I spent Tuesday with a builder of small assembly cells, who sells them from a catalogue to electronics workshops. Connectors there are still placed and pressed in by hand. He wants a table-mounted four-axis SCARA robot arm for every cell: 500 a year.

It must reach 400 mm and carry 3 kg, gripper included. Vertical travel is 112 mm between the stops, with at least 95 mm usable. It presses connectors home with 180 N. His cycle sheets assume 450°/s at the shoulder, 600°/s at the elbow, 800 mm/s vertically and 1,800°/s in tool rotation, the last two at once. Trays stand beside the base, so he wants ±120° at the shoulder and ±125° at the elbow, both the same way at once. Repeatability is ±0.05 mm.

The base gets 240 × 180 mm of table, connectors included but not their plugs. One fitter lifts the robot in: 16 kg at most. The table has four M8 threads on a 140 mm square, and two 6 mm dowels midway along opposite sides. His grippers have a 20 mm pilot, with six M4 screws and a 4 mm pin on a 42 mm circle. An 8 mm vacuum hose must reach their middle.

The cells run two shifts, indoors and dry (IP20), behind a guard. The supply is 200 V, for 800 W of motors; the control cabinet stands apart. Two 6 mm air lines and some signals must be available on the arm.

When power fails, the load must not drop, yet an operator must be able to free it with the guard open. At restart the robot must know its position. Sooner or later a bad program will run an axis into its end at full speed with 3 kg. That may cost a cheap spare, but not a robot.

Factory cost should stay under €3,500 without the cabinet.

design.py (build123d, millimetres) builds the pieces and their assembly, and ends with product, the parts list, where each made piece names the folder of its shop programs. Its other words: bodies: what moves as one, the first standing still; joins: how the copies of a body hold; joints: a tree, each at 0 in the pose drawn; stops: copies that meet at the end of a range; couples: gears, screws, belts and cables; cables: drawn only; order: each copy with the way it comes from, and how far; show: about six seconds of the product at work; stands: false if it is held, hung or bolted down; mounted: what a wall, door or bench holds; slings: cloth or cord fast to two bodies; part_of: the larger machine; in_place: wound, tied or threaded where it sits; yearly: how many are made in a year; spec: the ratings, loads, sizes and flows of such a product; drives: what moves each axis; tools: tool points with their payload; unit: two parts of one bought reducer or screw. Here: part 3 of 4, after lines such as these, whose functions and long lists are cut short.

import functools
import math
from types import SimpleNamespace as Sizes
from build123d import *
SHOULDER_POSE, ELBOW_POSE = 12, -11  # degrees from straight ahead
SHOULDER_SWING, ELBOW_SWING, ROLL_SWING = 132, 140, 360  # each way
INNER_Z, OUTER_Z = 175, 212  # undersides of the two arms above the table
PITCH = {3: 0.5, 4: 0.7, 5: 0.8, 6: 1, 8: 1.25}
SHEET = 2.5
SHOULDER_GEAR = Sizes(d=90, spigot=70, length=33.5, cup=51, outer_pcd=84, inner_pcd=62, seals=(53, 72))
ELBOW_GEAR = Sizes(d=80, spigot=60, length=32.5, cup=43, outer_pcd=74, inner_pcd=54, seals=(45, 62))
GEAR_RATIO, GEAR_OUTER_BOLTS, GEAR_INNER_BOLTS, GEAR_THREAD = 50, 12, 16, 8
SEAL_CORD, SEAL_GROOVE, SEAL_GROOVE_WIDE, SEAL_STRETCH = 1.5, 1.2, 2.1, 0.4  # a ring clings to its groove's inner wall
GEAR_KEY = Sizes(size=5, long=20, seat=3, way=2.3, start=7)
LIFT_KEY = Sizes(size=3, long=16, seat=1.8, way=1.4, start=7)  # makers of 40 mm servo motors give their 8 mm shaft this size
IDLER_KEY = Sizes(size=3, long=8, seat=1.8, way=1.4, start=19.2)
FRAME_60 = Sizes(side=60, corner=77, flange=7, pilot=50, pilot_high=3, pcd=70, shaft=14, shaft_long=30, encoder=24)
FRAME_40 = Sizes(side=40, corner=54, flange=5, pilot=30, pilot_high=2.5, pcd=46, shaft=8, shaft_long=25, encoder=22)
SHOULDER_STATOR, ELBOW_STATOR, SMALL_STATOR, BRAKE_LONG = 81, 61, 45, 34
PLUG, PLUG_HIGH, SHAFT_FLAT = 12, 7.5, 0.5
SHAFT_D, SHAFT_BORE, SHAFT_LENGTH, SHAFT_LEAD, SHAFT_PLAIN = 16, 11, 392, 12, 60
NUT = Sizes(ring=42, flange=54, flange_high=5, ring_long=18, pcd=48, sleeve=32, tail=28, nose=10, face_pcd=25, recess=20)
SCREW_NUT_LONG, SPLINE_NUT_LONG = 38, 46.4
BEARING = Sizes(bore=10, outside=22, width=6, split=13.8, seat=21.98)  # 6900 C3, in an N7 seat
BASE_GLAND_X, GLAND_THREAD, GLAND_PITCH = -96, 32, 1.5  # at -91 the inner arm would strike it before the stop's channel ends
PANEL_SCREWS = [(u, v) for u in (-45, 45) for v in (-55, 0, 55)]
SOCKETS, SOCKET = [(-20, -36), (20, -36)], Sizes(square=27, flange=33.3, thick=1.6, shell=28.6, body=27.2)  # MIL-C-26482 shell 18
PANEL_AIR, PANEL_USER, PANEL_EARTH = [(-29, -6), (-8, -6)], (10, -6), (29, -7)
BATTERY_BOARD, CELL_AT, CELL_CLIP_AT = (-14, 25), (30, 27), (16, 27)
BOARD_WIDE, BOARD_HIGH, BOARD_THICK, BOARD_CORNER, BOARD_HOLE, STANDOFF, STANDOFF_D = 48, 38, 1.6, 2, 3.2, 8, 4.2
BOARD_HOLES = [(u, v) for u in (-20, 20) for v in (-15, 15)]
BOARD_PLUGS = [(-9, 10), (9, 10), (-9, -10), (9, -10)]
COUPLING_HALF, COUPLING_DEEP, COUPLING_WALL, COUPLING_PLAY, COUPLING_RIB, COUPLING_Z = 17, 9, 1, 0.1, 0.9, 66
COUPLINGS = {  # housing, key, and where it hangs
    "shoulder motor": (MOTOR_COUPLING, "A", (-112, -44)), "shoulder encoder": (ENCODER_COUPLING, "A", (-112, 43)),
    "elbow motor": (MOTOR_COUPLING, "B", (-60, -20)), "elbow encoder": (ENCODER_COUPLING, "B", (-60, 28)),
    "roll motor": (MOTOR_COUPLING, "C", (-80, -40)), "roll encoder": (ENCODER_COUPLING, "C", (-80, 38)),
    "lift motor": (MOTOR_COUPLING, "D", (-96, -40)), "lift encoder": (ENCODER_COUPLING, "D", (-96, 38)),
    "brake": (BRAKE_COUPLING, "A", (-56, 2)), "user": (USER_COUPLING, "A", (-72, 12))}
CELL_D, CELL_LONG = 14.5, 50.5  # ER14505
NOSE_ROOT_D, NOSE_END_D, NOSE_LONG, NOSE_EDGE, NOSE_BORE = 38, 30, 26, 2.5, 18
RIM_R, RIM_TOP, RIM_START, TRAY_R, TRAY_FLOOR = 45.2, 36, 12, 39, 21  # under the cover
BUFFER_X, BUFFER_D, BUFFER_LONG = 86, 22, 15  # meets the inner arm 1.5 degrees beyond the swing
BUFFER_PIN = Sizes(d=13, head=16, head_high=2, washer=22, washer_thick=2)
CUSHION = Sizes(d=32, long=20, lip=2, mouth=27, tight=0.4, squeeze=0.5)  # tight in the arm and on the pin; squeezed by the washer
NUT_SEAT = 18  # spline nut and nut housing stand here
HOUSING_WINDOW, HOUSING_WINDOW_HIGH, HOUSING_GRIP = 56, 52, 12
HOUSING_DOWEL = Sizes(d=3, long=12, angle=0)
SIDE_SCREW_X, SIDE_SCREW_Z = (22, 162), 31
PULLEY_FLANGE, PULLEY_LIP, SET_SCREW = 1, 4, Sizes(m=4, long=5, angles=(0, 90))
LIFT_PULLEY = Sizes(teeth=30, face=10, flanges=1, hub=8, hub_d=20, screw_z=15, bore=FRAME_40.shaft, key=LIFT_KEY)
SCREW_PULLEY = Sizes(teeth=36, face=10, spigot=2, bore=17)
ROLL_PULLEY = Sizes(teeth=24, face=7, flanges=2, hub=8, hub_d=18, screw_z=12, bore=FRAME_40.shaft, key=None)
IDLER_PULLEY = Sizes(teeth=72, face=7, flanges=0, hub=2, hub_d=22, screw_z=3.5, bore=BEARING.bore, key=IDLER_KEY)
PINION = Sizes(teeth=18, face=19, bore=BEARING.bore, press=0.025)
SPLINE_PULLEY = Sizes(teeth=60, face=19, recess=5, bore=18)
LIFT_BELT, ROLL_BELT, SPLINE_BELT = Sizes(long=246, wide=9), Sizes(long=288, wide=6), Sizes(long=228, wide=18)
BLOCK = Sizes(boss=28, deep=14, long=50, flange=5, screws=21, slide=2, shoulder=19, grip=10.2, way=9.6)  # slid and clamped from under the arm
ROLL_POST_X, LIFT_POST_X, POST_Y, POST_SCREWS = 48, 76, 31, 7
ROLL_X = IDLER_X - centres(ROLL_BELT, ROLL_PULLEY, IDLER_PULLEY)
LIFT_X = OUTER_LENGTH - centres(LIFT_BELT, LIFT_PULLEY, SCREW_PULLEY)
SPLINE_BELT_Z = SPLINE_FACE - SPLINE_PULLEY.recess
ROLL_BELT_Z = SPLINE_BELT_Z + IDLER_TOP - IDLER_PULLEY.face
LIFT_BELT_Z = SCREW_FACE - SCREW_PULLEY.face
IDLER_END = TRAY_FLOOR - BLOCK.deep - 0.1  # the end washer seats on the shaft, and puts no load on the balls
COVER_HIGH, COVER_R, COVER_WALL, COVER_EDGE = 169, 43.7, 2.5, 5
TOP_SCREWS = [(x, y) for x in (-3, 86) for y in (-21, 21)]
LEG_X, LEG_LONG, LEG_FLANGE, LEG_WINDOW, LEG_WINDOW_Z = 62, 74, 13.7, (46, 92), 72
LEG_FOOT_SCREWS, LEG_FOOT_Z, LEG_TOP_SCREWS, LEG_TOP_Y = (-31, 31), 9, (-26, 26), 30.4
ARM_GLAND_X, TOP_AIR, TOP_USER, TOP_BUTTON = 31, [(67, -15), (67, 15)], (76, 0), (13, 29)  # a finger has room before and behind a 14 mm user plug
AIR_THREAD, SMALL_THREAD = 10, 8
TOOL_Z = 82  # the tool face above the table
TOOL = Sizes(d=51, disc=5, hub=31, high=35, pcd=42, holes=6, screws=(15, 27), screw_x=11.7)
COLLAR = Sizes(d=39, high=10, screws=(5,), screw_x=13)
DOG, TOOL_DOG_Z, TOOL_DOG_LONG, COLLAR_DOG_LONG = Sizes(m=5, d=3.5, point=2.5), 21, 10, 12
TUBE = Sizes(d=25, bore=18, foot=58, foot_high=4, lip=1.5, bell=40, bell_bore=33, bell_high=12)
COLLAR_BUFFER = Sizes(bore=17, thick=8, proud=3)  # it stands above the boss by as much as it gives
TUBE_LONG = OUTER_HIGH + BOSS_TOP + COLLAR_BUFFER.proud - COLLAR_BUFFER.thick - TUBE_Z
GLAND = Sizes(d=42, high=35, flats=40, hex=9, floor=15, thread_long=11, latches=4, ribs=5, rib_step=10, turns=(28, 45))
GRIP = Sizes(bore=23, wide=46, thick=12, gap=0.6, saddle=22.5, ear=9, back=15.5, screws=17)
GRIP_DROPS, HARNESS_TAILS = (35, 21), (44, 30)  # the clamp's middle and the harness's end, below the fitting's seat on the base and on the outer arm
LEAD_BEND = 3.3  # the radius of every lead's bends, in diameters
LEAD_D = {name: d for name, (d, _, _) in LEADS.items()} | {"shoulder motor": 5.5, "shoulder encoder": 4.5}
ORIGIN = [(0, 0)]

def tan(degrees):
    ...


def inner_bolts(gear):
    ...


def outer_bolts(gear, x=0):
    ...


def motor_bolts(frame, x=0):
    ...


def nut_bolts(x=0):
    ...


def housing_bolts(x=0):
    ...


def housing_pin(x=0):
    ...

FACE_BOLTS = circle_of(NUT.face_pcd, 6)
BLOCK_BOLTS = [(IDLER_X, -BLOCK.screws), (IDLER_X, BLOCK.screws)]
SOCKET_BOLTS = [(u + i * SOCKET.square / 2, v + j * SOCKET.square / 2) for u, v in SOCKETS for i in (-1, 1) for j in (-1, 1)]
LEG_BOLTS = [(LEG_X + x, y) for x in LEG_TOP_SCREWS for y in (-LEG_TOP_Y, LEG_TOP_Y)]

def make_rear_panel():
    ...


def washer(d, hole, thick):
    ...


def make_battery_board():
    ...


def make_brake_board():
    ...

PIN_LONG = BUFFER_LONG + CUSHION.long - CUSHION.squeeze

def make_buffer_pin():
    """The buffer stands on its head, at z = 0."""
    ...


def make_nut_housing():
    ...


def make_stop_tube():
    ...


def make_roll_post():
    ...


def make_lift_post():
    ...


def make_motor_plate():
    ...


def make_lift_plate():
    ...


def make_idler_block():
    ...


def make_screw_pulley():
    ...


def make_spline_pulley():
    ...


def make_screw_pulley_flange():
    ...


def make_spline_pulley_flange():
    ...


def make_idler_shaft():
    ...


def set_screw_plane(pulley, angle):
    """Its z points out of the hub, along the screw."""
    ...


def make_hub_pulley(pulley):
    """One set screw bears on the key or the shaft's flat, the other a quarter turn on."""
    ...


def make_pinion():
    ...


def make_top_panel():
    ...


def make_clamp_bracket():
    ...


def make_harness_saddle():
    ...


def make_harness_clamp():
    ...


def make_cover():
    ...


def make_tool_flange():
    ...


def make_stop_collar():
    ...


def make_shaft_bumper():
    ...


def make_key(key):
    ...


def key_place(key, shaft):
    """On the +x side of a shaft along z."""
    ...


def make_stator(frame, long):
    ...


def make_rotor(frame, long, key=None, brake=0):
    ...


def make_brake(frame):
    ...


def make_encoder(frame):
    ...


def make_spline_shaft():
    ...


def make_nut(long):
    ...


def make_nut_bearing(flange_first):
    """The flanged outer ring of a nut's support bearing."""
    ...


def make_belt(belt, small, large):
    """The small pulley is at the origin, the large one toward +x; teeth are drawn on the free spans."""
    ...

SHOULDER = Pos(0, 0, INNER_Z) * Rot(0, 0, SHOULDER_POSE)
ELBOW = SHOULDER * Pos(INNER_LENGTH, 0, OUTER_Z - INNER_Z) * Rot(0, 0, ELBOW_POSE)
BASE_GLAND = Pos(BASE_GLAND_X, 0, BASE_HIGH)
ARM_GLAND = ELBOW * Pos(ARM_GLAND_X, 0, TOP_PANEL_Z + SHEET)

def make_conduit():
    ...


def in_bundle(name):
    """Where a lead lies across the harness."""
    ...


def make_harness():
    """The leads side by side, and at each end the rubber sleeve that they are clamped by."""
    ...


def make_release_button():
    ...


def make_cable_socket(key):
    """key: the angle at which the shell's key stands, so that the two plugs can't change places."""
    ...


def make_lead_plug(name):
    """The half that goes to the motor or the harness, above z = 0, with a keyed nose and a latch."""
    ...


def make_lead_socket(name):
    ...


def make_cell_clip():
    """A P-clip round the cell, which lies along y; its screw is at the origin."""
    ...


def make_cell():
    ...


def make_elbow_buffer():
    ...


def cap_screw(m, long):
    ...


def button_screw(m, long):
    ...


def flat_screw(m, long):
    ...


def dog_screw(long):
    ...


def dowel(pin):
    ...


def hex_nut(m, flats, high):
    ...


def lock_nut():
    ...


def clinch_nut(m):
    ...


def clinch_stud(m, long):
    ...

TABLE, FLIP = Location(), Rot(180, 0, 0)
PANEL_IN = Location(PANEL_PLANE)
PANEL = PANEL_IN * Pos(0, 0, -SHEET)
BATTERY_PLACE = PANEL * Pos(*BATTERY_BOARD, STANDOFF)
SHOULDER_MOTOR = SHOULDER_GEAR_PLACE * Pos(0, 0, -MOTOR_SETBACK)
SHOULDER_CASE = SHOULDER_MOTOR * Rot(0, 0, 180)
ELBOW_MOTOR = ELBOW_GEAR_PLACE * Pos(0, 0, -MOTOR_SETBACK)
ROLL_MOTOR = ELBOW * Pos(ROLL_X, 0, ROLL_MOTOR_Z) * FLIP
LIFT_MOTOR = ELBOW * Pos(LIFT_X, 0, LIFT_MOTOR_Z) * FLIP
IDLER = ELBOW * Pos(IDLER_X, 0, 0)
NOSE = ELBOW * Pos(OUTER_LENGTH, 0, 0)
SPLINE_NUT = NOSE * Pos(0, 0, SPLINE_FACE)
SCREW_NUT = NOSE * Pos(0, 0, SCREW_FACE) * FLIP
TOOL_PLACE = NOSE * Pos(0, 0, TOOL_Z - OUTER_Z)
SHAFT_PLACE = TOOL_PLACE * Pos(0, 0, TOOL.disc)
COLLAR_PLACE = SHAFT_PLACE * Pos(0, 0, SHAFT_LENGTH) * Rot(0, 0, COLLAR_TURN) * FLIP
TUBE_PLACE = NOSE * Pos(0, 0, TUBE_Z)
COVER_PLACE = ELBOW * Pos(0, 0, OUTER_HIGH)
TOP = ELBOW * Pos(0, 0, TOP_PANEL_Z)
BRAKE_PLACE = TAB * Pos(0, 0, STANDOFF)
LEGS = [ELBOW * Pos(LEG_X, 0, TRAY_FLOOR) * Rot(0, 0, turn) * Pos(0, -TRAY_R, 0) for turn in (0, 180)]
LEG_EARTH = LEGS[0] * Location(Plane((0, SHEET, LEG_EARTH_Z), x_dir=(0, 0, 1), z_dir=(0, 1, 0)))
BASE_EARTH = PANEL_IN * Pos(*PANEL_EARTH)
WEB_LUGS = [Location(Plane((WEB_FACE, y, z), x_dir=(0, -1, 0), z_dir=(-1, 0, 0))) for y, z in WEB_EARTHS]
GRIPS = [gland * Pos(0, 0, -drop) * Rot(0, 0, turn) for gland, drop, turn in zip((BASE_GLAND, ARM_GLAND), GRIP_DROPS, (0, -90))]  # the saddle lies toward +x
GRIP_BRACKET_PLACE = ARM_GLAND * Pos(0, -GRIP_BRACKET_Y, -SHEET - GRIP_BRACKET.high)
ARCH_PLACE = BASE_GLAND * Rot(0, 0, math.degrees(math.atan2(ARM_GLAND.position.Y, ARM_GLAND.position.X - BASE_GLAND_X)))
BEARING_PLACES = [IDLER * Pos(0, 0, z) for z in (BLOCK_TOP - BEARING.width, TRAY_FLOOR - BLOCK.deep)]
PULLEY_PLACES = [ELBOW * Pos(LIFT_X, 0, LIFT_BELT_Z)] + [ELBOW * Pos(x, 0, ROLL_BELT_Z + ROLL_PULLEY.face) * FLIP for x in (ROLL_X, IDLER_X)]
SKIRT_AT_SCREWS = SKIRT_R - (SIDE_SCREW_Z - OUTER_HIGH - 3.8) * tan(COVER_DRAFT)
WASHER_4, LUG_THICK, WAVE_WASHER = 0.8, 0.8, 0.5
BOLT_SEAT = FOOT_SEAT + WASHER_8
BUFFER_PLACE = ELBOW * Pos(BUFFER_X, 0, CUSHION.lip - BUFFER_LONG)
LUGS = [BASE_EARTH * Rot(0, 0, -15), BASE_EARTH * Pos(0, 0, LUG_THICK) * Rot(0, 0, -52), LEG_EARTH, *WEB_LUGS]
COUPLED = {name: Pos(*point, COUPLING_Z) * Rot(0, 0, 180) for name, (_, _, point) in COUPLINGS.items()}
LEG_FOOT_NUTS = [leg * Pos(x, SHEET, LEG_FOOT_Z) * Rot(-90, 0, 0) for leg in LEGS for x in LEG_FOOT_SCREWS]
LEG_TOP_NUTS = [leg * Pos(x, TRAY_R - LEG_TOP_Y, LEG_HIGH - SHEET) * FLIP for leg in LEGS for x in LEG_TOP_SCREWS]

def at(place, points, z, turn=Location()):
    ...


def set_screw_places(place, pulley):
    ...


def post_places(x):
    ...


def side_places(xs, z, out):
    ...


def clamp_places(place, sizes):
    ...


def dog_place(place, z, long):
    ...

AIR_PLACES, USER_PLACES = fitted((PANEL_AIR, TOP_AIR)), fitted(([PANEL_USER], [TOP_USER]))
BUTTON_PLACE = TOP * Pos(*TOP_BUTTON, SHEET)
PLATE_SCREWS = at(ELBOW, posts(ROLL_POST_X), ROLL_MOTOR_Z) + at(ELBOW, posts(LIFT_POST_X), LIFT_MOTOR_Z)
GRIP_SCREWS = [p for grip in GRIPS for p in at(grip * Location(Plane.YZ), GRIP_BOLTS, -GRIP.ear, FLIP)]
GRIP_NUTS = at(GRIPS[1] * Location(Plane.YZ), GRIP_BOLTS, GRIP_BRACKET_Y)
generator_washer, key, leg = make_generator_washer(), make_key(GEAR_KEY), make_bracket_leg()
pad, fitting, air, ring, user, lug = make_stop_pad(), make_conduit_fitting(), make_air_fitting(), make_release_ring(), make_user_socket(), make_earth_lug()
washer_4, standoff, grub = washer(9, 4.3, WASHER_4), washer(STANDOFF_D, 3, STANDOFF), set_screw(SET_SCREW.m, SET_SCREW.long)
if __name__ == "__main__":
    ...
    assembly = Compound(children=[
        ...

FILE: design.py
        ELBOW_MOTOR * Pos(0, 0, -ELBOW_STATOR) * make_encoder(FRAME_60),  # Elbow encoder-1
        *[p * cap_screw(4, 20) for p in at(ELBOW_MOTOR, motor_bolts(FRAME_60), -FRAME_60.flange, FLIP)],  # Elbow motor screw
        BUFFER_PLACE * make_buffer_pin(),  # Buffer pin-1
        BUFFER_PLACE * make_elbow_buffer(),  # Elbow buffer-1
        BUFFER_PLACE * Pos(0, 0, BUFFER_LONG) * washer(CUSHION.d, BUFFER_PIN.d - CUSHION.tight, CUSHION.long),  # Buffer cushion-1
        BUFFER_PLACE * Pos(0, 0, PIN_LONG) * washer(BUFFER_PIN.washer, 6.6, BUFFER_PIN.washer_thick),  # Buffer washer-1
        BUFFER_PLACE * Pos(0, 0, PIN_LONG + BUFFER_PIN.washer_thick) * cap_screw(6, 12),  # Buffer screw-1
        # roll drive
        SPLINE_NUT * make_nut(SPLINE_NUT_LONG),  # Spline nut-1
        SPLINE_NUT * make_nut_bearing(True),  # Spline nut bearing-1
        NOSE * Pos(0, 0, SPLINE_BELT_Z) * make_spline_pulley(),  # Spline pulley-1
        NOSE * Pos(0, 0, SPLINE_BELT_Z + SPLINE_PULLEY.face) * make_spline_pulley_flange(),  # Spline pulley flange-1
        *[p * cap_screw(3, 20) for p in at(NOSE, FACE_BOLTS, SPLINE_BELT_Z + SPLINE_PULLEY.face + PULLEY_FLANGE)],  # Spline pulley screw
        *[p * cap_screw(3, 12) for p in at(NOSE, nut_bolts(), NUT_SEAT + NUT.flange_high)],  # Nut screw
        IDLER * Pos(0, 0, TRAY_FLOOR) * make_idler_block(),  # Idler block-1
        IDLER * Pos(0, 0, SPLINE_BELT_Z) * make_idler_shaft(),  # Idler shaft-1
        IDLER * Pos(0, 0, SPLINE_BELT_Z) * make_pinion(),  # Idler pinion-1
        IDLER * Pos(0, 0, SPLINE_BELT_Z) * key_place(IDLER_KEY, IDLER_PULLEY.bore) * make_key(IDLER_KEY),  # Idler key-1
        *[p * washer(BEARING.split, BEARING.bore, BEARING.width) for p in BEARING_PLACES],  # Bearing inner ring
        *[p * washer(BEARING.outside, BEARING.split + 0.2, BEARING.width) for p in BEARING_PLACES],  # Bearing outer ring
        IDLER * Pos(0, 0, IDLER_END) * FLIP * washer(12, 4.3, 1),  # Idler washer-1
        IDLER * Pos(0, 0, IDLER_END - 1) * FLIP * button_screw(4, 8),  # Idler screw-1
        *[p * washer_4 for p in at(ELBOW, BLOCK_BOLTS, TRAY_FLOOR - BLOCK.grip, FLIP)],  # Block washer
        *[p * cap_screw(4, 16) for p in at(ELBOW, BLOCK_BOLTS, TRAY_FLOOR - BLOCK.grip - WASHER_4, FLIP)],  # Block screw

        PULLEY_PLACES[2] * make_hub_pulley(IDLER_PULLEY),  # Idler pulley-1
        PULLEY_PLACES[1] * make_hub_pulley(ROLL_PULLEY),  # Roll pulley-1
        IDLER * Pos(0, 0, SPLINE_BELT_Z + 0.5) * make_belt(SPLINE_BELT, PINION, SPLINE_PULLEY),  # Spline belt-1
        ELBOW * Pos(ROLL_X, 0, ROLL_BELT_Z + 0.5) * make_belt(ROLL_BELT, ROLL_PULLEY, IDLER_PULLEY),  # Roll belt-1
        ROLL_MOTOR * make_stator(FRAME_40, SMALL_STATOR),  # Roll stator-1
        ROLL_MOTOR * make_rotor(FRAME_40, SMALL_STATOR),  # Roll rotor-1
        ROLL_MOTOR * Pos(0, 0, -SMALL_STATOR) * make_encoder(FRAME_40),  # Roll encoder-1
        *[p * make_roll_post() for p in post_places(ROLL_POST_X)],  # Roll post
        ROLL_MOTOR * make_motor_plate(),  # Motor plate-1
        # lift drive
        NOSE * Pos(0, 0, NUT_SEAT) * make_nut_housing(),  # Nut housing-1
        NOSE * Pos(*housing_pin()[0], NUT_SEAT - HOUSING_DOWEL.long / 2) * dowel(HOUSING_DOWEL),  # Housing dowel-1
        *[p * cap_screw(4, 20) for p in at(NOSE, housing_bolts(), NUT_SEAT - HOUSING_GRIP, FLIP)],  # Housing screw
        SCREW_NUT * make_nut(SCREW_NUT_LONG),  # Screw nut-1
        SCREW_NUT * make_nut_bearing(False),  # Screw nut bearing-1
        TUBE_PLACE * make_stop_tube(),  # Stop tube-1
        *[p * cap_screw(3, 16) for p in at(TUBE_PLACE, nut_bolts(), TUBE.foot_high)],  # Tube screw
        TUBE_PLACE * Pos(0, 0, TUBE_LONG) * washer(TUBE.d, COLLAR_BUFFER.bore, COLLAR_BUFFER.thick),  # Collar buffer-1
        NOSE * Pos(0, 0, LIFT_BELT_Z) * make_screw_pulley(),  # Screw pulley-1
        NOSE * Pos(0, 0, LIFT_BELT_Z - PULLEY_FLANGE) * make_screw_pulley_flange(),  # Screw pulley flange-1
        *[p * cap_screw(3, 16) for p in at(NOSE, FACE_BOLTS, LIFT_BELT_Z - PULLEY_FLANGE, FLIP)],  # Screw pulley screw
        PULLEY_PLACES[0] * make_hub_pulley(LIFT_PULLEY),  # Lift pulley-1
        ELBOW * Pos(LIFT_X, 0, LIFT_BELT_Z + 0.5) * make_belt(LIFT_BELT, LIFT_PULLEY, SCREW_PULLEY),  # Lift belt-1
        LIFT_MOTOR * make_stator(FRAME_40, SMALL_STATOR),  # Lift stator-1
        LIFT_MOTOR * make_rotor(FRAME_40, SMALL_STATOR, LIFT_KEY, BRAKE_LONG),  # Lift rotor-1
        LIFT_MOTOR * key_place(LIFT_KEY, LIFT_PULLEY.bore) * make_key(LIFT_KEY),  # Lift key-1
        LIFT_MOTOR * Pos(0, 0, -SMALL_STATOR) * make_brake(FRAME_40),  # Lift brake-1
        LIFT_MOTOR * Pos(0, 0, -SMALL_STATOR - BRAKE_LONG) * make_encoder(FRAME_40),  # Lift encoder-1
        *[p * make_lift_post() for p in post_places(LIFT_POST_X)],  # Lift post
        LIFT_MOTOR * make_lift_plate(),  # Lift plate-1
        *[p * cap_screw(4, 12) for motor in (ROLL_MOTOR, LIFT_MOTOR) for p in at(motor, motor_bolts(FRAME_40), -FRAME_40.flange, FLIP)],  # Small motor screw
        *[p * washer_4 for p in PLATE_SCREWS],  # Plate washer
        *[p * Pos(0, 0, WASHER_4) * cap_screw(4, 55) for p in PLATE_SCREWS[:4]],  # Roll plate screw
        *[p * Pos(0, 0, WASHER_4) * cap_screw(4, 70) for p in PLATE_SCREWS[4:]],  # Lift plate screw
        *[p * grub for place, pulley in zip(PULLEY_PLACES, (LIFT_PULLEY, ROLL_PULLEY, IDLER_PULLEY)) for p in set_screw_places(place, pulley)],  # Set screw
        # quill
        SHAFT_PLACE * make_spline_shaft(),  # Spline shaft-1
        TOOL_PLACE * make_tool_flange(),  # Tool flange-1
        COLLAR_PLACE * make_stop_collar(),  # Stop collar-1
        *[p * cap_screw(4, 12) for p in clamp_places(TOOL_PLACE, TOOL) + clamp_places(COLLAR_PLACE, COLLAR)],  # Clamp screw
        dog_place(TOOL_PLACE, TOOL_DOG_Z, TOOL_DOG_LONG) * dog_screw(TOOL_DOG_LONG),  # Flange set screw-1
        dog_place(COLLAR_PLACE, COLLAR.high / 2, COLLAR_DOG_LONG) * dog_screw(COLLAR_DOG_LONG),  # Collar set screw-1
        NOSE * Pos(0, 0, -NOSE_LONG) * make_shaft_bumper(),  # Shaft bumper-1
        # bracket and cover
        *[p * leg for p in LEGS],  # Bracket leg
        *[p * clinch_nut(4) for p in LEG_FOOT_NUTS + at(TOP, TOP_SCREWS, 0, FLIP) + GRIP_NUTS],  # Large clinch nut
        *[p * clinch_nut(3) for p in LEG_TOP_NUTS + at(PANEL_IN, SOCKET_BOLTS, 0) + at(PANEL, [CELL_CLIP_AT], 0, FLIP)],  # Small clinch nut
        *[p * flat_screw(4, 12) for p in side_places([LEG_X + x for x in LEG_FOOT_SCREWS], TRAY_FLOOR + LEG_FOOT_Z, RIM_R - 0.02)],  # Leg screw
        TOP * make_top_panel(),  # Top panel-1
        *[p * flat_screw(3, 8) for p in at(TOP, LEG_BOLTS, SHEET - 0.04)],  # Top panel screw
        COVER_PLACE * make_cover(),  # Cover-1
        *[p * washer_4 for p in at(COVER_PLACE, TOP_SCREWS, COVER_HIGH)],  # Cover washer
        *[p * cap_screw(4, 10) for p in at(COVER_PLACE, TOP_SCREWS, COVER_HIGH + WASHER_4)],  # Cover top screw
        *[p * button_screw(4, 8) for p in side_places(SIDE_SCREW_X, SIDE_SCREW_Z, SKIRT_AT_SCREWS)],  # Cover side screw
        # conduit and services
        *[p * Rot(0, 0, turn) * fitting for p, turn in zip((BASE_GLAND, ARM_GLAND), GLAND.turns)],  # Conduit fitting
        GRIP_BRACKET_PLACE * make_clamp_bracket(),  # Clamp bracket-1
        ARM_GLAND * Pos(0, 0, -2 * SHEET) * Rot(0, 0, 30) * FLIP * hex_nut(GLAND_THREAD, 36, 4),  # Conduit locknut-1
        ARCH_PLACE * make_conduit(),  # Conduit-1
        ARCH_PLACE * make_harness(),  # Harness-1
        *[p * Pos(0, 0, -GRIP.thick / 2) * make_harness_saddle() for p in GRIPS],  # Harness saddle
        *[p * Pos(0, 0, -GRIP.thick / 2) * Rot(0, 0, 180) * make_harness_clamp() for p in GRIPS],  # Harness clamp
        *[p * cap_screw(4, 40) for p in GRIP_SCREWS],  # Harness screw
        COUPLED["shoulder motor"] * make_lead_plug("shoulder motor"),  # Shoulder motor lead plug-1
        COUPLED["shoulder motor"] * make_lead_socket("shoulder motor"),  # Shoulder motor lead socket-1
        COUPLED["shoulder encoder"] * make_lead_plug("shoulder encoder"),  # Shoulder encoder lead plug-1
        COUPLED["shoulder encoder"] * make_lead_socket("shoulder encoder"),  # Shoulder encoder lead socket-1
        COUPLED["elbow motor"] * make_lead_plug("elbow motor"),  # Elbow motor lead plug-1
        COUPLED["elbow motor"] * make_lead_socket("elbow motor"),  # Elbow motor lead socket-1
        COUPLED["elbow encoder"] * make_lead_plug("elbow encoder"),  # Elbow encoder lead plug-1
        COUPLED["elbow encoder"] * make_lead_socket("elbow encoder"),  # Elbow encoder lead socket-1
        COUPLED["roll motor"] * make_lead_plug("roll motor"),  # Roll motor lead plug-1
        COUPLED["roll motor"] * make_lead_socket("roll motor"),  # Roll motor lead socket-1
        COUPLED["roll encoder"] * make_lead_plug("roll encoder"),  # Roll encoder lead plug-1
        COUPLED["roll encoder"] * make_lead_socket("roll encoder"),  # Roll encoder lead socket-1
        COUPLED["lift motor"] * make_lead_plug("lift motor"),  # Lift motor lead plug-1
        COUPLED["lift motor"] * make_lead_socket("lift motor"),  # Lift motor lead socket-1
        COUPLED["lift encoder"] * make_lead_plug("lift encoder"),  # Lift encoder lead plug-1
        COUPLED["lift encoder"] * make_lead_socket("lift encoder"),  # Lift encoder lead socket-1
        COUPLED["brake"] * make_lead_plug("brake"),  # Brake lead plug-1
        COUPLED["brake"] * make_lead_socket("brake"),  # Brake lead socket-1
        COUPLED["user"] * make_lead_plug("user"),  # User lead plug-1
        COUPLED["user"] * make_lead_socket("user"),  # User lead socket-1
        PANEL * make_rear_panel(),  # Rear panel-1
        *[p * button_screw(4, 8) for p in at(PANEL, PANEL_SCREWS, 0, FLIP)],  # Rear panel screw
        PANEL * Pos(*SOCKETS[0]) * FLIP * make_cable_socket(90),  # Power socket-1
        PANEL * Pos(*SOCKETS[1]) * FLIP * make_cable_socket(175),  # Encoder socket-1
        *[p * button_screw(3, 6) for p in at(PANEL, SOCKET_BOLTS, -SOCKET.thick, FLIP)],  # Socket screw
        *[p * air for p in AIR_PLACES],  # Air fitting
        *[p * Pos(0, 0, 9.5) * ring for p in AIR_PLACES],  # Release ring
        *[p * Pos(0, 0, -SHEET) * FLIP * hex_nut(AIR_THREAD, 13, 4) for p in AIR_PLACES],  # Air fitting nut
        *[p * user for p in USER_PLACES],  # User socket
        BUTTON_PLACE * make_release_button(),  # Brake button-1
        *[p * Pos(0, 0, -SHEET) * FLIP * hex_nut(SMALL_THREAD, 10, 3) for p in USER_PLACES + [BUTTON_PLACE]],  # Panel nut
        BATTERY_PLACE * make_battery_board(),  # Battery board-1
        BRAKE_PLACE * make_brake_board(),  # Brake board-1
        *[p * standoff for place in (BATTERY_PLACE, BRAKE_PLACE) for p in at(place, BOARD_HOLES, -STANDOFF)],  # Standoff
        *[p * cap_screw(3, 6) for place in (BATTERY_PLACE, BRAKE_PLACE) for p in at(place, BOARD_HOLES, BOARD_THICK)],  # Board screw
        PANEL_IN * Pos(CELL_AT[0], CELL_AT[1] + CELL_LONG / 2, CELL_D / 2 + 1) * Rot(90, 0, 0) * make_cell(),  # Encoder cell-1
        PANEL_IN * Pos(*CELL_CLIP_AT) * make_cell_clip(),  # Cell clip-1
        PANEL_IN * Pos(*CELL_CLIP_AT, 2) * cap_screw(3, 6),  # Clip screw-1
        *[p * Pos(0, 0, -SHEET) * clinch_stud(4, 10) for p in (BASE_EARTH, LEG_EARTH)],  # Earth stud
        *[p * lug for p in LUGS],  # Earth lug
        *[p * Pos(0, 0, LUG_THICK) * lock_nut() for p in (LUGS[1], LUGS[2])],  # Earth nut
        *[p * Pos(0, 0, LUG_THICK) * washer(9, 4.3, WAVE_WASHER) for p in WEB_LUGS],  # Earth washer
        *[p * Pos(0, 0, LUG_THICK + WAVE_WASHER) * button_screw(4, 10) for p in WEB_LUGS],  # Earth screw
    ])


# ---- Product ----------------------------------------------------------------------------------
def spot(place, *xyz):
    return [round(v, 3) for v in (place * Pos(*xyz)).position]


def way(place, *xyz):
    return [round(v, 6) for v in ((place * Pos(*xyz)).position - place.position).normalized()]


def each(name, last, first=1):
    return [f"{name}-{k}" for k in range(first, last + 1)]


def one(*names):
    return [f"{name}-1" for name in names]


def put(copies, toward, travel):
    return {"put": copies, "from": toward, "travel": travel}


def loop(belt):
    return {"put": [belt], "in_place": "wound"}


def made(folder, material, finish):
    return {"folder": folder, "material": material, "finish": finish}


def bought(name, finish, grams, material="steel", **more):
    return {"bought": name, "finish": finish, "material": material, "grams": grams, **more}


def threads(male, d, pitch, z0, z1, points=ORIGIN):
    return [{"male": male, "d": d, "pitch": pitch, "from": [x, y, z0], "to": [x, y, z1]} for x, y in points]


def gear_pieces(joint, gear, name, grams):
    return {
        f"{joint} circular spline": bought(name, "steel", grams[0], threads=threads(False, 3, PITCH[3], 0, GEAR_THREAD, inner_bolts(gear))),
        f"{joint} crossed rollers": bought(name, "steel", grams[1]),
        f"{joint} flexspline": bought(name, "steel", grams[2], threads=threads(False, 3, PITCH[3], gear.length, gear.length - GEAR_THREAD, outer_bolts(gear))),
        f"{joint} wave generator": bought(name, "steel", grams[3]),
        f"{joint} input seal": {"bought": f"ORING {gear.seals[0]}x{SEAL_CORD}", "material": "rubber NBR"},
        f"{joint} output seal": {"bought": f"ORING {gear.seals[1]}x{SEAL_CORD}", "material": "rubber NBR"}}


def motor_pieces(joint, frame, name, grams):
    end = {"threads": threads(False, 5, PITCH[5], frame.shaft_long, frame.shaft_long - 12)} if frame is FRAME_60 else {}
    return {f"{joint} stator": bought(name, "black paint", grams[0]), f"{joint} rotor": bought(name, "steel", grams[1], **end), f"{joint} encoder": bought(name, "dark grey plastic", grams[2], "PBT-GF30")}


def stock_pulley(pulley, belt, grams):
    holes = [set_screw_plane(pulley, angle) for angle in SET_SCREW.angles]
    tapped_hub = [{"male": False, "d": SET_SCREW.m, "pitch": PITCH[SET_SCREW.m], "from": spot(Location(p), 0, 0, pulley.hub_d / 2), "to": spot(Location(p), 0, 0, pulley.bore / 2)} for p in holes]
    name = f"timing pulley {pulley.teeth}-3GT-{belt.wide}, {('no flange', 'one flange', 'two flanges')[pulley.flanges]}, hub with bore {pulley.bore} H7{', keyway' * bool(pulley.key)} and two M{SET_SCREW.m} holes, anodised"
    return bought(name, "aluminium", grams, "aluminium", threads=tapped_hub)


def gear_unit(joint):
    return one(*[f"{joint} {part}" for part in ("circular spline", "crossed rollers", "flexspline", "wave generator")])


def motor_unit(joint):
    return one(f"{joint} stator", f"{joint} rotor", f"{joint} encoder")


def hinge(name, on, moves, place, **more):
    return {"name": name, "type": "hinge", "on": on, "moves": moves, "at": spot(place, 0, 0, 0), "axis": [0, 0, 1], **more}


def terminal(place, point, out):
    """Where a lead ends, and the way in which it leaves there."""
    return Axis(spot(place, *point), way(place, *out))


def lead(body, d, finish, start, end, runs, *corners):
    """A cable between two terminals. It leaves each by a straight run, and is bent round the corners, which are given in the body's own axes."""
    frame, r = TABLE if body == "base" else ELBOW, LEAD_BEND * d
    points = [start.position, start.position + start.direction * runs[0], *[Vector(spot(frame, *p)) for p in corners], end.position + end.direction * runs[1], end.position]
    stations = [(start.position, start.direction)]
    for before, corner, after in zip(points, points[1:], points[2:]):
        ahead, onward = (corner - before).normalized(), (after - corner).normalized()
        angle, inward = ahead.get_angle(onward), (onward - ahead * ahead.dot(onward)).normalized()
        centre, steps = corner - ahead * r * tan(angle / 2) + inward * r, math.ceil(angle / 25)
        for a in (math.radians(angle * k / steps) for k in range(steps + 1)):
            stations.append((centre + (ahead * math.sin(a) - inward * math.cos(a)) * r, ahead * math.cos(a) + inward * math.sin(a)))
    stations.append((end.position, -end.direction))
    return {"d": d, "finish": finish, "through": [[body, spot(TABLE, *point), way(TABLE, *heading)] for point, heading in stations]}


def power_plug(place, frame, long, out):
    return terminal(place, Vector(0, frame.side / 2 + 4, PLUG - long) + Vector(out) * (PLUG / 2), out)


def encoder_plug(place, frame, long, out):
    return terminal(place, Vector(0, -frame.side / 2 - 4, -long - frame.encoder / 2) + Vector(out) * (PLUG / 2), out)


def lead_plug(name):
    return terminal(COUPLED[name], (0, 0, COUPLING_HALF), PZ)


def board_plug(place, k):
    return terminal(place, (*BOARD_PLUGS[k], BOARD_THICK + 7), PZ)


def behind_panel(point, deep, du=0, dv=0):
    return terminal(PANEL, (point[0] + du, point[1] + dv, deep), PZ)


def under_top(point, deep):
    return terminal(TOP, (*point, SHEET - deep), NZ)


def lug_end(k):
    """Those on the rear panel have their barrels turned up."""
    return terminal(LUGS[k], (0, -11, 4), PZ) if k < 2 else terminal(LUGS[k], (0, -13, 2), NY)


def from_harness(body, name, finish, end, *route):
    """Carries one lead of the harness on from its end in the base or in the outer arm."""
    (x, y), (gland, side, tail) = in_bundle(name), (BASE_GLAND, 1, HARNESS_TAILS[0]) if body == "base" else (ARM_GLAND, -1, HARNESS_TAILS[1])
    return lead(body, LEAD_D[name], finish, terminal(Location(gland.position, ARCH_PLACE.orientation), (side * x, y, -tail), NZ), end, *route)


def from_socket(name, finish, end, *route):
    """One of the rear panel's own leads, from its in-line socket."""
    return lead("base", LEAD_D[name], finish, terminal(COUPLED[name], (0, 0, -COUPLING_HALF), NZ), end, *route)


ABOVE, BELOW, REAR = [0, 0, 1], [0, 0, -1], [-1, 0, 0]
INSIDE, AHEAD, LEFT, RIGHT = [1, 0, 0], way(ELBOW, 1, 0, 0), way(ELBOW, 0, 1, 0), way(ELBOW, 0, -1, 0)
PX, NX, NY, PZ, NZ = (1, 0, 0), (-1, 0, 0), (0, -1, 0), (0, 0, 1), (0, 0, -1)
LIFT_UP = OUTER_Z - NOSE_LONG - TOOL_Z - TOOL.high
LIFT_DOWN = spot(COLLAR_PLACE, 0, 0, COLLAR.high)[2] - spot(TUBE_PLACE, 0, 0, TUBE_LONG + COLLAR_BUFFER.thick)[2]
ORANGE, BLACK, ANODISED = "#f26a0a paint", "#17181b paint", "#17181b anodised"
CAST, BAR, STEEL_SHEET = "aluminium A356", "aluminium 6061-T6", "steel DC01"
LIFT_SERVO = "AC servo motor 100 W 200 V 0.32 N m 1.1 A, 6000 rpm at most, 40 mm flange, keyed shaft, 17-bit absolute encoder, 24 V 0.3 A spring brake"
SCREW_UNIT, SPLINE_UNIT = "ball screw spline 16 x 12, hollow shaft with rotary screw nut", "rotary ball spline nut 16 with support bearing"
POWER, SIGNAL, AIR, EARTH, BACKUP = "orange rubber", "dark grey rubber", "blue plastic", "green plastic", "red plastic"
STANDARD = {
    "ISO4762 M3x6": ["Clip screw", "Board screw"],
    "ISO4762 M3x12": ["Shoulder output screw", "Elbow gear screw", "Elbow output screw", "Nut screw"],
    "ISO4762 M3x16": ["Shoulder gear screw", "Screw pulley screw", "Tube screw"],
    "ISO4762 M3x20": ["Spline pulley screw", "Pad screw"],
    "ISO4762 M4x10": ["Cover top screw"],
    "ISO4762 M4x12": ["Small motor screw", "Clamp screw"],
    "ISO4762 M4x16": ["Shoulder motor screw", "Block screw"],
    "ISO4762 M4x20": ["Elbow motor screw", "Housing screw"],
    "ISO4762 M4x40": ["Harness screw"],
    "ISO4762 M4x55": ["Roll plate screw"],
    "ISO4762 M4x70": ["Lift plate screw"],
    "ISO4762 M5x12": ["Adapter screw", "Generator screw"],
    "ISO4762 M5x16": ["Bonding screw"],
    "ISO4762 M6x12": ["Buffer screw"],
    "ISO7380 M3x6": ["Socket screw"],
    "ISO7380 M4x8": ["Idler screw", "Cover side screw", "Rear panel screw"],
    "ISO7380 M4x10": ["Earth screw"],
    "ISO10642 M3x8": ["Cap screw", "Top panel screw"],
    "ISO10642 M4x12": ["Leg screw"],
    "ISO4026 M4x5": ["Set screw"],
    "ISO2338 3x12": ["Housing dowel"],
    "ISO2338 6x16": ["Adapter dowel"],
    "ISO4032 M5": ["Bonding nut"],
    "ISO10511 M4": ["Earth nut"],
    "ISO7089 M4": ["Block washer", "Plate washer", "Cover washer"],
    "ISO7089 M5": ["Bonding washer"],
    "ISO7089 M8": ["Table washer"],
    "DIN137 M4": ["Earth washer"],
    "BEARING 6900": ["Bearing inner ring", "Bearing outer ring"],
    "CLINCH M3": ["Small clinch nut"],
    "CLINCH M4": ["Large clinch nut"],
    "STUD M4x10": ["Earth stud"],
    "STANDOFF M3x8": ["Standoff"]}
BRIGHT = ("Table washer", "Bonding screw", "Bonding nut", "Bonding washer", "Cover washer", "Cover top screw", "Cover side screw", "Clamp screw", "Rear panel screw", "Socket screw", "Earth screw")
CLINCHED = {
    "Rear panel-1": each("Standoff", 4) + each("Small clinch nut", 13, 5) + ["Earth stud-1"],
    "Clamp bracket-1": each("Large clinch nut", 10, 9),
    "Top panel-1": each("Standoff", 8, 5) + each("Large clinch nut", 8, 5),
    "Bracket leg-1": each("Large clinch nut", 2) + each("Small clinch nut", 2) + ["Earth stud-2"],
    "Bracket leg-2": each("Large clinch nut", 4, 3) + each("Small clinch nut", 4, 3)}

product = {
    "name": "Four-axis SCARA robot, 400 mm reach",
    "yearly": 500,
    "pieces": {
        "Base": made("base", CAST, ORANGE),
        "Inner arm": made("inner_arm", CAST, BLACK),
        "Outer arm": made("outer_arm", CAST, BLACK),
        "Cover": made("cover", "ABS V0", ORANGE),
        "Shoulder adapter": made("shoulder_adapter", BAR, ANODISED),
        "Elbow adapter": made("elbow_adapter", BAR, "aluminium"),
        "Shoulder cap": made("shoulder_cap", "aluminium 5052-H32", BLACK),
        "Elbow cap": made("elbow_cap", "aluminium 5052-H32", BLACK),
        "Generator washer": made("generator_washer", STEEL_SHEET, "zinc steel"),
        "Nut housing": made("nut_housing", BAR, "aluminium"),
        "Stop tube": made("stop_tube", BAR, "aluminium"),
        "Motor plate": made("motor_plate", BAR, "aluminium"),
        "Lift plate": made("lift_plate", BAR, "aluminium"),
        **{f"{name} post": made(f"{name.lower()}_post", BAR, "aluminium") for name in ("Roll", "Lift")},
        "Idler block": made("idler_block", BAR, "aluminium"),
        "Idler shaft": made("idler_shaft", "steel C45", "blackened steel"),
        **{f"{name} pulley": made(f"{name.lower()}_pulley", BAR, "#c8ccd0 anodised") for name in ("Screw", "Spline")},
        **{f"{name} pulley flange": made(f"{name.lower()}_pulley_flange", STEEL_SHEET, "zinc steel") for name in ("Screw", "Spline")},
        "Bracket leg": made("bracket_leg", STEEL_SHEET, "zinc steel"),
        "Top panel": made("top_panel", STEEL_SHEET, BLACK),
        "Clamp bracket": made("clamp_bracket", STEEL_SHEET, "zinc steel"),
        "Harness saddle": made("harness_saddle", BAR, "aluminium"),
        "Harness clamp": made("harness_clamp", BAR, "aluminium"),
        "Rear panel": made("rear_panel", STEEL_SHEET, BLACK),
        "Tool flange": made("tool_flange", BAR, ANODISED),
        "Stop collar": made("stop_collar", BAR, ANODISED),
        "Shaft bumper": made("shaft_bumper", "rubber NBR", "black rubber"),
        "Stop pad": made("stop_pad", "TPU", "black plastic"),
        "Buffer pin": made("buffer_pin", "steel C45", "blackened steel"),
        "Battery board": made("battery_board", "FR4", "green plastic"),
        "Brake board": made("brake_board", "FR4", "green plastic"),
        **gear_pieces("Shoulder", SHOULDER_GEAR, "strain wave reducer size 20, 50:1, hat type with crossed roller bearing and Oldham hub", (280, 40, 360, 120)),
        **gear_pieces("Elbow", ELBOW_GEAR, "strain wave reducer size 17, 50:1, hat type with crossed roller bearing and Oldham hub", (200, 30, 270, 80)),
        **motor_pieces("Shoulder", FRAME_60, "AC servo motor 400 W 200 V 1.27 N m 2.6 A, 60 mm flange, shaft seal, 17-bit absolute encoder", (780, 390, 80)),
        **motor_pieces("Elbow", FRAME_60, "AC servo motor 200 W 200 V 0.64 N m 1.5 A, 60 mm flange, shaft seal, 17-bit absolute encoder", (520, 270, 80)),
        **motor_pieces("Roll", FRAME_40, "AC servo motor 100 W 200 V 0.32 N m 1.1 A, 40 mm flange, shaft seal, 17-bit absolute encoder", (270, 110, 40)),
        **motor_pieces("Lift", FRAME_40, LIFT_SERVO, (270, 140, 40)),
        "Shoulder motor seal": {"bought": f"ORING {FRAME_60.pilot}x{SEAL_CORD}", "material": "rubber NBR"},
        "Lift brake": bought(LIFT_SERVO, "black paint", 190),
        "Spline shaft": bought(SCREW_UNIT, "chrome", 280),
        "Screw nut": bought(SCREW_UNIT, "steel", 150, threads=threads(False, 3, PITCH[3], 0, -7, FACE_BOLTS)),
        "Screw nut bearing": bought(SCREW_UNIT, "steel", 100),
        "Spline nut": bought(SPLINE_UNIT, "steel", 175, threads=threads(False, 3, PITCH[3], 0, -7, FACE_BOLTS)),
        "Spline nut bearing": bought(SPLINE_UNIT, "steel", 100),
        **{f"{name} belt": bought(f"timing belt {belt.long}-3GT-{belt.wide}", "black rubber", round(belt.long * belt.wide / 400), "rubber CR")
           for name, belt in (("Lift", LIFT_BELT), ("Roll", ROLL_BELT), ("Spline", SPLINE_BELT))},
        "Lift pulley": stock_pulley(LIFT_PULLEY, LIFT_BELT, 21),
        "Roll pulley": stock_pulley(ROLL_PULLEY, ROLL_BELT, 13),
        "Idler pulley": stock_pulley(IDLER_PULLEY, ROLL_BELT, 63),
        "Idler pinion": bought(f"timing pulley {PINION.teeth}-3GT-{SPLINE_BELT.wide}, one flange, no hub, bore {PINION.bore} H7", "blackened steel", 19, "steel C45"),
        **{name: bought(f"parallel key DIN 6885 A {key.size}x{key.size}x{key.long}", "steel", grams) for name, key, grams in (("Key", GEAR_KEY, 4), ("Lift key", LIFT_KEY, 1), ("Idler key", IDLER_KEY, 0.5))},
        **{f"{name} set screw": bought(f"set screw with dog point, ISO 4028 M{DOG.m}x{long}", "blackened steel", 1, threads=threads(True, DOG.m, PITCH[DOG.m], 0, DOG.point - long))
           for name, long in (("Flange", TOOL_DOG_LONG), ("Collar", COLLAR_DOG_LONG))},
        "Collar buffer": bought("polyurethane rubber buffer ring 25 x 17 x 8, 90 Shore A", "#e8801a rubber", 2.5, "rubber"),
        "Idler washer": bought("washer DIN 9021 M4", "zinc steel", 1),
        "Elbow buffer": bought("polyurethane rubber bush 22 x 12.6 x 15, 95 Shore A", "black rubber", 4.5, "rubber"),
        "Buffer cushion": bought("polyurethane rubber bush 32 x 12.6 x 20, 95 Shore A", "black rubber", 16, "rubber"),
        "Buffer washer": bought("washer DIN 440 M6", "zinc steel", 5),
        "Conduit": bought("corrugated conduit hose PA6 AD34.5", "#1b1c1f plastic", 70, "PA6", flexible=True),
        "Harness": bought("robot cable harness for torsion of 360 degrees a metre: 3 motor, 3 encoder, brake, user and earth leads, 2 air tubes, with a moulded-on sleeve at each end", "dark grey rubber", 345, "rubber CR"),
        **{f"{name.capitalize()} lead {half}": bought(f"in-line connector with latch, {kind.poles} poles, {kind.rating}, key {key}", f"{kind.colour} plastic", 2, "PA6 V0")
           for name, (kind, key, _) in COUPLINGS.items() for half in ("plug", "socket")},
        "Conduit fitting": bought("conduit fitting AD34.5 M32x1.5, with a clip ring in which the conduit turns", "#1b1c1f plastic", 30, "PA6", threads=threads(True, GLAND_THREAD, GLAND_PITCH, 0, -GLAND.thread_long)),
        "Conduit locknut": bought("locknut M32x1.5", "nickel", 11, "brass", threads=threads(False, GLAND_THREAD, GLAND_PITCH, 0, 4)),
        "Air fitting": bought("bulkhead push-in union 6 mm, M10x1, 1 MPa", "nickel", 10, "brass", threads=threads(True, AIR_THREAD, 1, 0, -14)),
        "Release ring": bought("bulkhead push-in union 6 mm, M10x1, 1 MPa", "black plastic", 0.2, "acetal (POM)"),
        "Air fitting nut": bought("bulkhead nut M10x1", "nickel", 2, "brass", threads=threads(False, AIR_THREAD, 1, 0, 4)),
        "User socket": bought("M8 panel socket, 8 poles, 30 V 0.5 A", "nickel", 6, "brass", threads=threads(True, SMALL_THREAD, 0.5, 0, -12)),
        "Brake button": bought("push button 8 mm with lamp, 24 V 1 A", "nickel", 5, "brass", threads=threads(True, SMALL_THREAD, 0.5, 0, -13)),
        "Panel nut": bought("panel nut M8x0.5", "nickel", 1, "brass", threads=threads(False, SMALL_THREAD, 0.5, 0, 3)),
        "Power socket": bought("flange socket MIL-C-26482 18-32, key N, 600 V 7.5 A a pole", "aluminium", 35, "aluminium"),
        "Encoder socket": bought("flange socket MIL-C-26482 18-32, key W, 600 V 7.5 A a pole", "aluminium", 35, "aluminium"),
        "Encoder cell": bought("lithium cell ER14505 3.6 V 2.4 Ah with protection, lead and plug", "purple plastic", 19),
        "Cell clip": bought("P-clip 14 mm", "white plastic", 1, "PA6"),
        "Earth lug": bought("ring terminal M4, 1.5 mm2", "tin", 1, "copper"),
        "Table bolt": bought("socket cap screw M8x35 with captive spring washer, grade 10.9", "zinc steel", 20, hosted=True, threads=threads(True, 8, PITCH[8], -2, -BOLT_SEAT)),
        **{name: {"bought": size, **({"finish": "zinc steel"} if name in BRIGHT else {})} for size, names in STANDARD.items() for name in names}},
    "bodies": {
        "base": ["Base-1"],
        "shoulder rotor": one("Shoulder rotor", "Shoulder wave generator", "Key", "Generator washer", "Generator screw"),
        "inner arm": one("Inner arm", "Shoulder cap", "Elbow cap", "Shoulder flexspline", "Shoulder output seal", "Elbow flexspline", "Elbow output seal")
        + one("Conduit", "Harness")  # the crown of their arch goes round with this link; their ends stay in the two fittings (see slings)
        + each("Shoulder output screw", GEAR_OUTER_BOLTS) + each("Elbow output screw", GEAR_OUTER_BOLTS) + each("Cap screw", 6) + each("Stop pad", 2) + each("Pad screw", 2),

        "outer arm": one("Outer arm", "Elbow circular spline", "Elbow crossed rollers", "Elbow input seal", "Elbow adapter", "Elbow stator", "Elbow encoder",
                         "Elbow buffer", "Buffer pin", "Buffer cushion", "Buffer washer", "Buffer screw", "Motor plate", "Lift plate", "Clamp bracket",
                         "Spline nut bearing", "Screw nut bearing", "Nut housing", "Housing dowel", "Stop tube", "Collar buffer", "Shaft bumper", "Idler block", "Roll stator", "Roll encoder", "Lift stator", "Lift brake", "Lift encoder",
                         "Spline belt", "Roll belt", "Lift belt", "Top panel", "Cover", "Conduit locknut", "Brake button", "Brake board")
        + ["Conduit fitting-2", "User socket-2", "Earth stud-2", "Earth lug-3", "Earth nut-2", "Harness saddle-2", "Harness clamp-2"]
        + [copy for name, *numbers in (
            ("Elbow gear screw", GEAR_INNER_BOLTS), ("Elbow motor screw", 4), ("Nut screw", 6), ("Tube screw", 6), ("Housing screw", 4), ("Bearing outer ring", 2), ("Block washer", 2), ("Block screw", 2),
            ("Roll post", 2), ("Lift post", 2), ("Harness screw", 4, 3), ("Small motor screw", 8), ("Plate washer", 8), ("Roll plate screw", 4), ("Lift plate screw", 4), ("Bracket leg", 2),
            ("Leg screw", 4), ("Top panel screw", 4), ("Cover washer", 4), ("Cover top screw", 4), ("Cover side screw", 4), ("Air fitting", 4, 3), ("Release ring", 4, 3), ("Air fitting nut", 4, 3),
            ("Large clinch nut", 10), ("Small clinch nut", 4), ("Panel nut", 3, 2), ("Standoff", 8, 5), ("Board screw", 8, 5)) for copy in each(name, *numbers)],
        "elbow rotor": one("Elbow rotor", "Elbow wave generator") + ["Key-2", "Generator washer-2", "Generator screw-2"],
        "spline nut": one("Spline nut", "Spline pulley", "Spline pulley flange") + each("Spline pulley screw", 6),
        "quill": one("Spline shaft", "Tool flange", "Stop collar", "Flange set screw", "Collar set screw") + each("Clamp screw", 3),
        "screw nut": one("Screw nut", "Screw pulley", "Screw pulley flange") + each("Screw pulley screw", 6),
        "lift rotor": one("Lift rotor", "Lift key", "Lift pulley") + each("Set screw", 2),
        "roll rotor": one("Roll rotor", "Roll pulley") + each("Set screw", 4, 3),
        "idler": one("Idler shaft", "Idler pinion", "Idler key", "Idler pulley", "Idler washer", "Idler screw") + each("Bearing inner ring", 2) + each("Set screw", 6, 5)},
    "joins": [
        ["Tool flange-1", "Spline shaft-1", "clamp"], ["Stop collar-1", "Spline shaft-1", "clamp"], ["Cell clip-1", "Encoder cell-1", "clamp"],
        ["Shaft bumper-1", "Outer arm-1", "glue"], ["Collar buffer-1", "Stop tube-1", "glue"], *[[clamp, "Harness-1", "clamp"] for clamp in each("Harness clamp", 2)],
        ["Elbow buffer-1", "Buffer pin-1", "press"], ["Buffer cushion-1", "Buffer pin-1", "press"], ["Buffer cushion-1", "Outer arm-1", "press"],
        ["Idler pinion-1", "Idler shaft-1", "press"], ["Adapter dowel-1", "Base-1", "press"], ["Housing dowel-1", "Outer arm-1", "press"],
        *[[ring, "Idler block-1", "press"] for ring in each("Bearing outer ring", 2)],
        *[[ring, "Idler shaft-1", "press"] for ring in each("Bearing inner ring", 2)],
        # Nuts, studs and standoffs are clinched: the sheet flows into their knurled heads, which are drawn plain
        *[[copy, sheet, "press"] for sheet, copies in CLINCHED.items() for copy in copies]],
    # The controller keeps tool flange and outer arm 5 mm off the base and the conduit: with the shoulder beyond 75, 90 and 105 degrees
    #   from straight ahead, the elbow bends at most 130, 125 and 115 degrees the same way, and less with a wide tool or plugs in the way.
    # It slows each axis so that it can stop within its range, and ends the lift 2 mm short of each buffer.
    "joints": [
        hinge("shoulder", "base", "inner arm", SHOULDER, range=[-SHOULDER_SWING - SHOULDER_POSE, SHOULDER_SWING - SHOULDER_POSE]),
        hinge("elbow", "inner arm", "outer arm", ELBOW, range=[-ELBOW_SWING - ELBOW_POSE, ELBOW_SWING - ELBOW_POSE]),
        hinge("roll", "outer arm", "spline nut", SPLINE_NUT, range=[-ROLL_SWING, ROLL_SWING]),
        {"name": "lift", "type": "slide", "on": "spline nut", "moves": "quill", "at": spot(SPLINE_NUT, 0, 0, 0), "axis": [0, 0, 1], "range": [-LIFT_DOWN, LIFT_UP]},
        hinge("shoulder rotor", "base", "shoulder rotor", SHOULDER_MOTOR),
        hinge("elbow rotor", "outer arm", "elbow rotor", ELBOW_MOTOR),
        hinge("screw nut", "outer arm", "screw nut", SCREW_NUT),
        hinge("lift rotor", "outer arm", "lift rotor", LIFT_MOTOR),
        hinge("idler", "outer arm", "idler", IDLER * Pos(0, 0, TRAY_FLOOR)),
        hinge("roll rotor", "outer arm", "roll rotor", ROLL_MOTOR)],
    "stops": [{"joint": "lift", "at": LIFT_UP, "between": ["Tool flange-1", "Shaft bumper-1"]}, {"joint": "lift", "at": -LIFT_DOWN, "between": ["Stop collar-1", "Collar buffer-1"]}],
    "couples": [
        {"follows": "shoulder rotor", "drive": "shoulder", "ratio": -GEAR_RATIO, "between": one("Shoulder wave generator", "Shoulder flexspline"), "unit": True},
        {"follows": "elbow rotor", "drive": "elbow", "ratio": GEAR_RATIO, "between": one("Elbow wave generator", "Elbow flexspline"), "unit": True},
        {"follows": "screw nut", "drive": "lift", "ratio": -360 / SHAFT_LEAD, "between": one("Screw nut", "Spline shaft"), "unit": True},
        {"follows": "lift rotor", "drive": "screw nut", "between": one("Lift pulley", "Screw pulley"), "belt": "Lift belt-1"},
        {"follows": "idler", "drive": "roll", "between": one("Idler pinion", "Spline pulley"), "belt": "Spline belt-1"},
        {"follows": "roll rotor", "drive": "idler", "between": one("Roll pulley", "Idler pulley"), "belt": "Roll belt-1"}],
    # Shoulder and elbow are rated by their gears, and their drivers hold the motors to that peak.
    # Lift: 0.32 N m x 1.2 on a 12 mm lead at 90%. At full lift and roll speed together the screw nut turns 4300 rpm (d x n = 69,000,
    #   of 70,000 allowed) and the motor 5160. Roll: 0.32 N m x 10 at 95%.
    # Without power the brake holds the screw nut against 200 N. Quill and payload (33 N) then try to unscrew with 0.06 N m;
    # the roll motor's shaft seal and bearings hold about 0.2 N m through the two belts.
    "drives": [
        {"joint": "shoulder", "by": one("Shoulder stator", "Shoulder rotor"), "rated": 25, "peak": 55, "speed": 450},
        {"joint": "elbow", "by": one("Elbow stator", "Elbow rotor"), "rated": 16, "peak": 34, "speed": 600},
        {"joint": "lift", "by": one("Lift stator", "Lift rotor"), "rated": 180, "peak": 500, "speed": 800, "brake": True, "with": "roll"},
        {"joint": "roll", "by": one("Roll stator", "Roll rotor"), "rated": 3, "peak": 9, "speed": 1800}],
    "tools": [{"on": "Tool flange-1", "at": spot(TOOL_PLACE, 0, 0, 0), "payload_kg": 3}],
    # Hose and leads are fast to base and outer arm, and bend between fittings that stand 145 to 352 mm apart in plan. The conduit turns in both clip rings;
    #   the leads lie loose in it and twist by 205 degrees at most, 320 a metre.
    "slings": [["Conduit-1", "base", "outer arm"], ["Harness-1", "base", "outer arm"]],
    # The controller stands in a cabinet of its own, with the mains breaker and a fuse for each rail. The robot works behind a guard,
    #   whose two-channel stop circuit takes the torque off all four drivers, shorts their windings and opens the brake relay.
    # 200 V three-phase, from four servo drivers, by the power socket (7.5 A a pole): shoulder 2.6 A (7.8 peak, on two poles a phase) by its own lead and plug;
    #   elbow 1.5 A (4.5), lift and roll 1.1 A (3.3) each, through the harness in the conduit.
    # 24 V 0.5 A, from the brake supply, by the power socket and three cores of the harness to the brake board. +24V is taken ahead of the
    #   stop circuit, so that the release button frees the lift brake (0.3 A) with the guard open or the emergency stop pressed. RELEASE comes
    #   through the brake relay's two dry contacts, and is all that the stop circuit cuts. The button's lamp shows that the brake is off.
    # 5 V 0.15 A and a serial pair for each encoder, from its driver, by the encoder socket: the shoulder's by its own lead and plug, the others through the harness.
    # 3.6 V, under 1 mA, from the lithium cell by the battery board: keeps the turn counts of all four encoders; at the encoder
    #   socket it joins a pair of cores in each of their leads.
    # User signals (30 V 0.5 A) and two 6 mm air lines (0.6 MPa) run from the rear panel through the harness to the top panel.
    # Earth: from the power socket to the rear panel's stud; from there to a screw on the base's web; and from the web's second screw through the
    #   harness to the stud on the bracket. Each wire has its own lug. Each motor's frame is earthed by its own lead.
    # The harness comes finished and tested, with a plug or lug on both ends of every lead; each lead is listed here as its two ends
    "cables": [
        # In the base: the harness's leads and the shoulder motor's to their plugs. Each of the harness's is 28 mm longer than the one before,
        #   so that their plugs pass the fittings and the conduit in single file
        from_harness("base", "user", SIGNAL, lead_plug("user"), (6, 6)),
        from_harness("base", "brake", SIGNAL, lead_plug("brake"), (22, 7), (-44, -29, 117)),
        from_harness("base", "elbow encoder", SIGNAL, lead_plug("elbow encoder"), (6, 7), (-80, 10, 103), (-58, -8, 102), (-32, 31, 117)),
        from_harness("base", "elbow motor", POWER, lead_plug("elbow motor"), (7, 5), (-110, 38, 17), (-35, 4, 158)),
        from_harness("base", "roll encoder", SIGNAL, lead_plug("roll encoder"), (6, 9), (-94, 37, 81), (-53, 15, 100), (-51, 68, 160)),
        from_harness("base", "roll motor", POWER, lead_plug("roll motor"), (15, 29), (-89, -35, 102), (-45, -23, 81), (-19, -19, 128)),
        from_harness("base", "lift encoder", SIGNAL, lead_plug("lift encoder"), (40, 46), (-84, -2, 24), (-66, -15, 97)),
        from_harness("base", "lift motor", POWER, lead_plug("lift motor"), (25, 46), (-71, -36, 55), (-10, -47, 84)),
        lead("base", LEAD_D["shoulder motor"], POWER, power_plug(SHOULDER_CASE, FRAME_60, SHOULDER_STATOR, PX), lead_plug("shoulder motor"), (7, 75), (-80, -41, 135)),
        lead("base", LEAD_D["shoulder encoder"], SIGNAL, encoder_plug(SHOULDER_CASE, FRAME_60, SHOULDER_STATOR, PX), lead_plug("shoulder encoder"), (7, 56), (-87, 41, 128)),
        # The rear panel's own leads lie in loops under the motor, and the air tubes and the earth lead behind it: the panel comes 150 mm off with all of them joined
        from_socket("shoulder motor", POWER, behind_panel(SOCKETS[0], 14, 0, -7), (12, 4), (-67, -47, 14), (-26, -15, 17), (-68, -13, 33)),
        from_socket("shoulder encoder", SIGNAL, behind_panel(SOCKETS[1], 14, 0, -7), (10, 2), (-57, 40, 10), (-43, 22, 29), (-62, 19, 38)),
        from_socket("elbow motor", POWER, behind_panel(SOCKETS[0], 14, 0, -1), (16, 5), (-5, -19, 11), (-6, 17, 20), (-49, 11, 33)),
        from_socket("roll motor", POWER, behind_panel(SOCKETS[0], 14, -6, 4), (11, 3), (-25, -48, 7), (-15, -21, 36), (-74, -27, 48)),
        from_socket("lift motor", POWER, behind_panel(SOCKETS[0], 14, -7, -3), (10, 3), (-54, -20, 11), (-3, -41, 39), (-53, -36, 45)),
        from_socket("brake", SIGNAL, behind_panel(SOCKETS[0], 14, 1, 5), (10, 2), (10, -16, 11), (8, -4, 39), (-62, -12, 50)),
        from_socket("elbow encoder", SIGNAL, behind_panel(SOCKETS[1], 14, 0, -1), (10, 4), (-7, 36, 13), (18, 0, 18), (-65, 18, 43)),
        from_socket("roll encoder", SIGNAL, behind_panel(SOCKETS[1], 14, 7, -3), (11, 2), (-22, 48, 14), (-12, 21, 35), (-68, 23, 43)),
        from_socket("lift encoder", SIGNAL, behind_panel(SOCKETS[1], 14, 6, 4), (25, 3), (-5, -39, 38), (-48, 35, 46), (-76, 30, 45)),
        from_socket("user", SIGNAL, behind_panel(PANEL_USER, 12), (36, 6), (-6, 32, 18), (-28, 10, 37), (-59, -4, 45)),
        from_harness("base", "right air", AIR, behind_panel(PANEL_AIR[0], 14), (4, 2), (-69, -24, 30), (-33, -33, 47), (-43, -33, 77)),
        from_harness("base", "left air", AIR, behind_panel(PANEL_AIR[1], 14), (2, 4), (-82, 13, 17), (-35, -21, 40), (-42, 12, 96)),
        from_harness("base", "earth", EARTH, lug_end(4), (6, 19)),
        lead("base", 2.5, EARTH, behind_panel(SOCKETS[0], 14, 6, 4), lug_end(0), (12, 7)),
        lead("base", 2.5, EARTH, lug_end(3), lug_end(1), (5, 17), (-35, 5, 58), (-21, 36, 7)),
        lead("base", 2, BACKUP, terminal(PANEL_IN, (CELL_AT[0], CELL_AT[1] + CELL_LONG / 2 - 2, CELL_D + 1), PZ), board_plug(BATTERY_PLACE, 1), (6, 5), (-107, 21, 125), (-109, 5, 121)),
        lead("base", 2, BACKUP, board_plug(BATTERY_PLACE, 2), behind_panel(SOCKETS[1], 14, -6, -3), (18, 7)),
        lead("base", 2, BACKUP, board_plug(BATTERY_PLACE, 3), behind_panel(SOCKETS[1], 14, -5, 4), (8, 7)),
        # In the outer arm
        from_harness("outer arm", "elbow motor", POWER, power_plug(ELBOW_MOTOR, FRAME_60, ELBOW_STATOR, NZ), (7, 32)),
        from_harness("outer arm", "elbow encoder", SIGNAL, encoder_plug(ELBOW_MOTOR, FRAME_60, ELBOW_STATOR, NZ), (6, 6)),
        from_harness("outer arm", "roll motor", POWER, power_plug(ROLL_MOTOR, FRAME_40, SMALL_STATOR, NZ), (10, 32)),
        from_harness("outer arm", "roll encoder", SIGNAL, encoder_plug(ROLL_MOTOR, FRAME_40, SMALL_STATOR, NZ), (9, 9)),
        from_harness("outer arm", "lift motor", POWER, power_plug(LIFT_MOTOR, FRAME_40, SMALL_STATOR, NX), (11, 9), (69, -13, 134)),
        from_harness("outer arm", "lift encoder", SIGNAL, encoder_plug(LIFT_MOTOR, FRAME_40, SMALL_STATOR + BRAKE_LONG, NX), (18, 6), (57, 18, 146)),
        from_harness("outer arm", "right air", AIR, under_top(TOP_AIR[0], 14), (13, 4), (81, -22, 108)),
        from_harness("outer arm", "left air", AIR, under_top(TOP_AIR[1], 14), (10, 3), (72, 14, 112)),
        from_harness("outer arm", "user", SIGNAL, under_top(TOP_USER, 12), (32, 7)),
        from_harness("outer arm", "brake", SIGNAL, board_plug(BRAKE_PLACE, 2), (12, 3)),
        from_harness("outer arm", "earth", EARTH, lug_end(2), (4, 5), (24, -7, 145)),
        lead("outer arm", 3.5, SIGNAL, board_plug(BRAKE_PLACE, 3), terminal(LIFT_MOTOR, (-PLUG / 2, FRAME_40.side / 2 + 4, -SMALL_STATOR - BRAKE_LONG / 2), NX), (5, 41), (32, -14, 144)),
        lead("outer arm", 3, SIGNAL, board_plug(BRAKE_PLACE, 1), terminal(BUTTON_PLACE, (0, 0, -13), NZ), (5, 5), (16, 18, 161))],
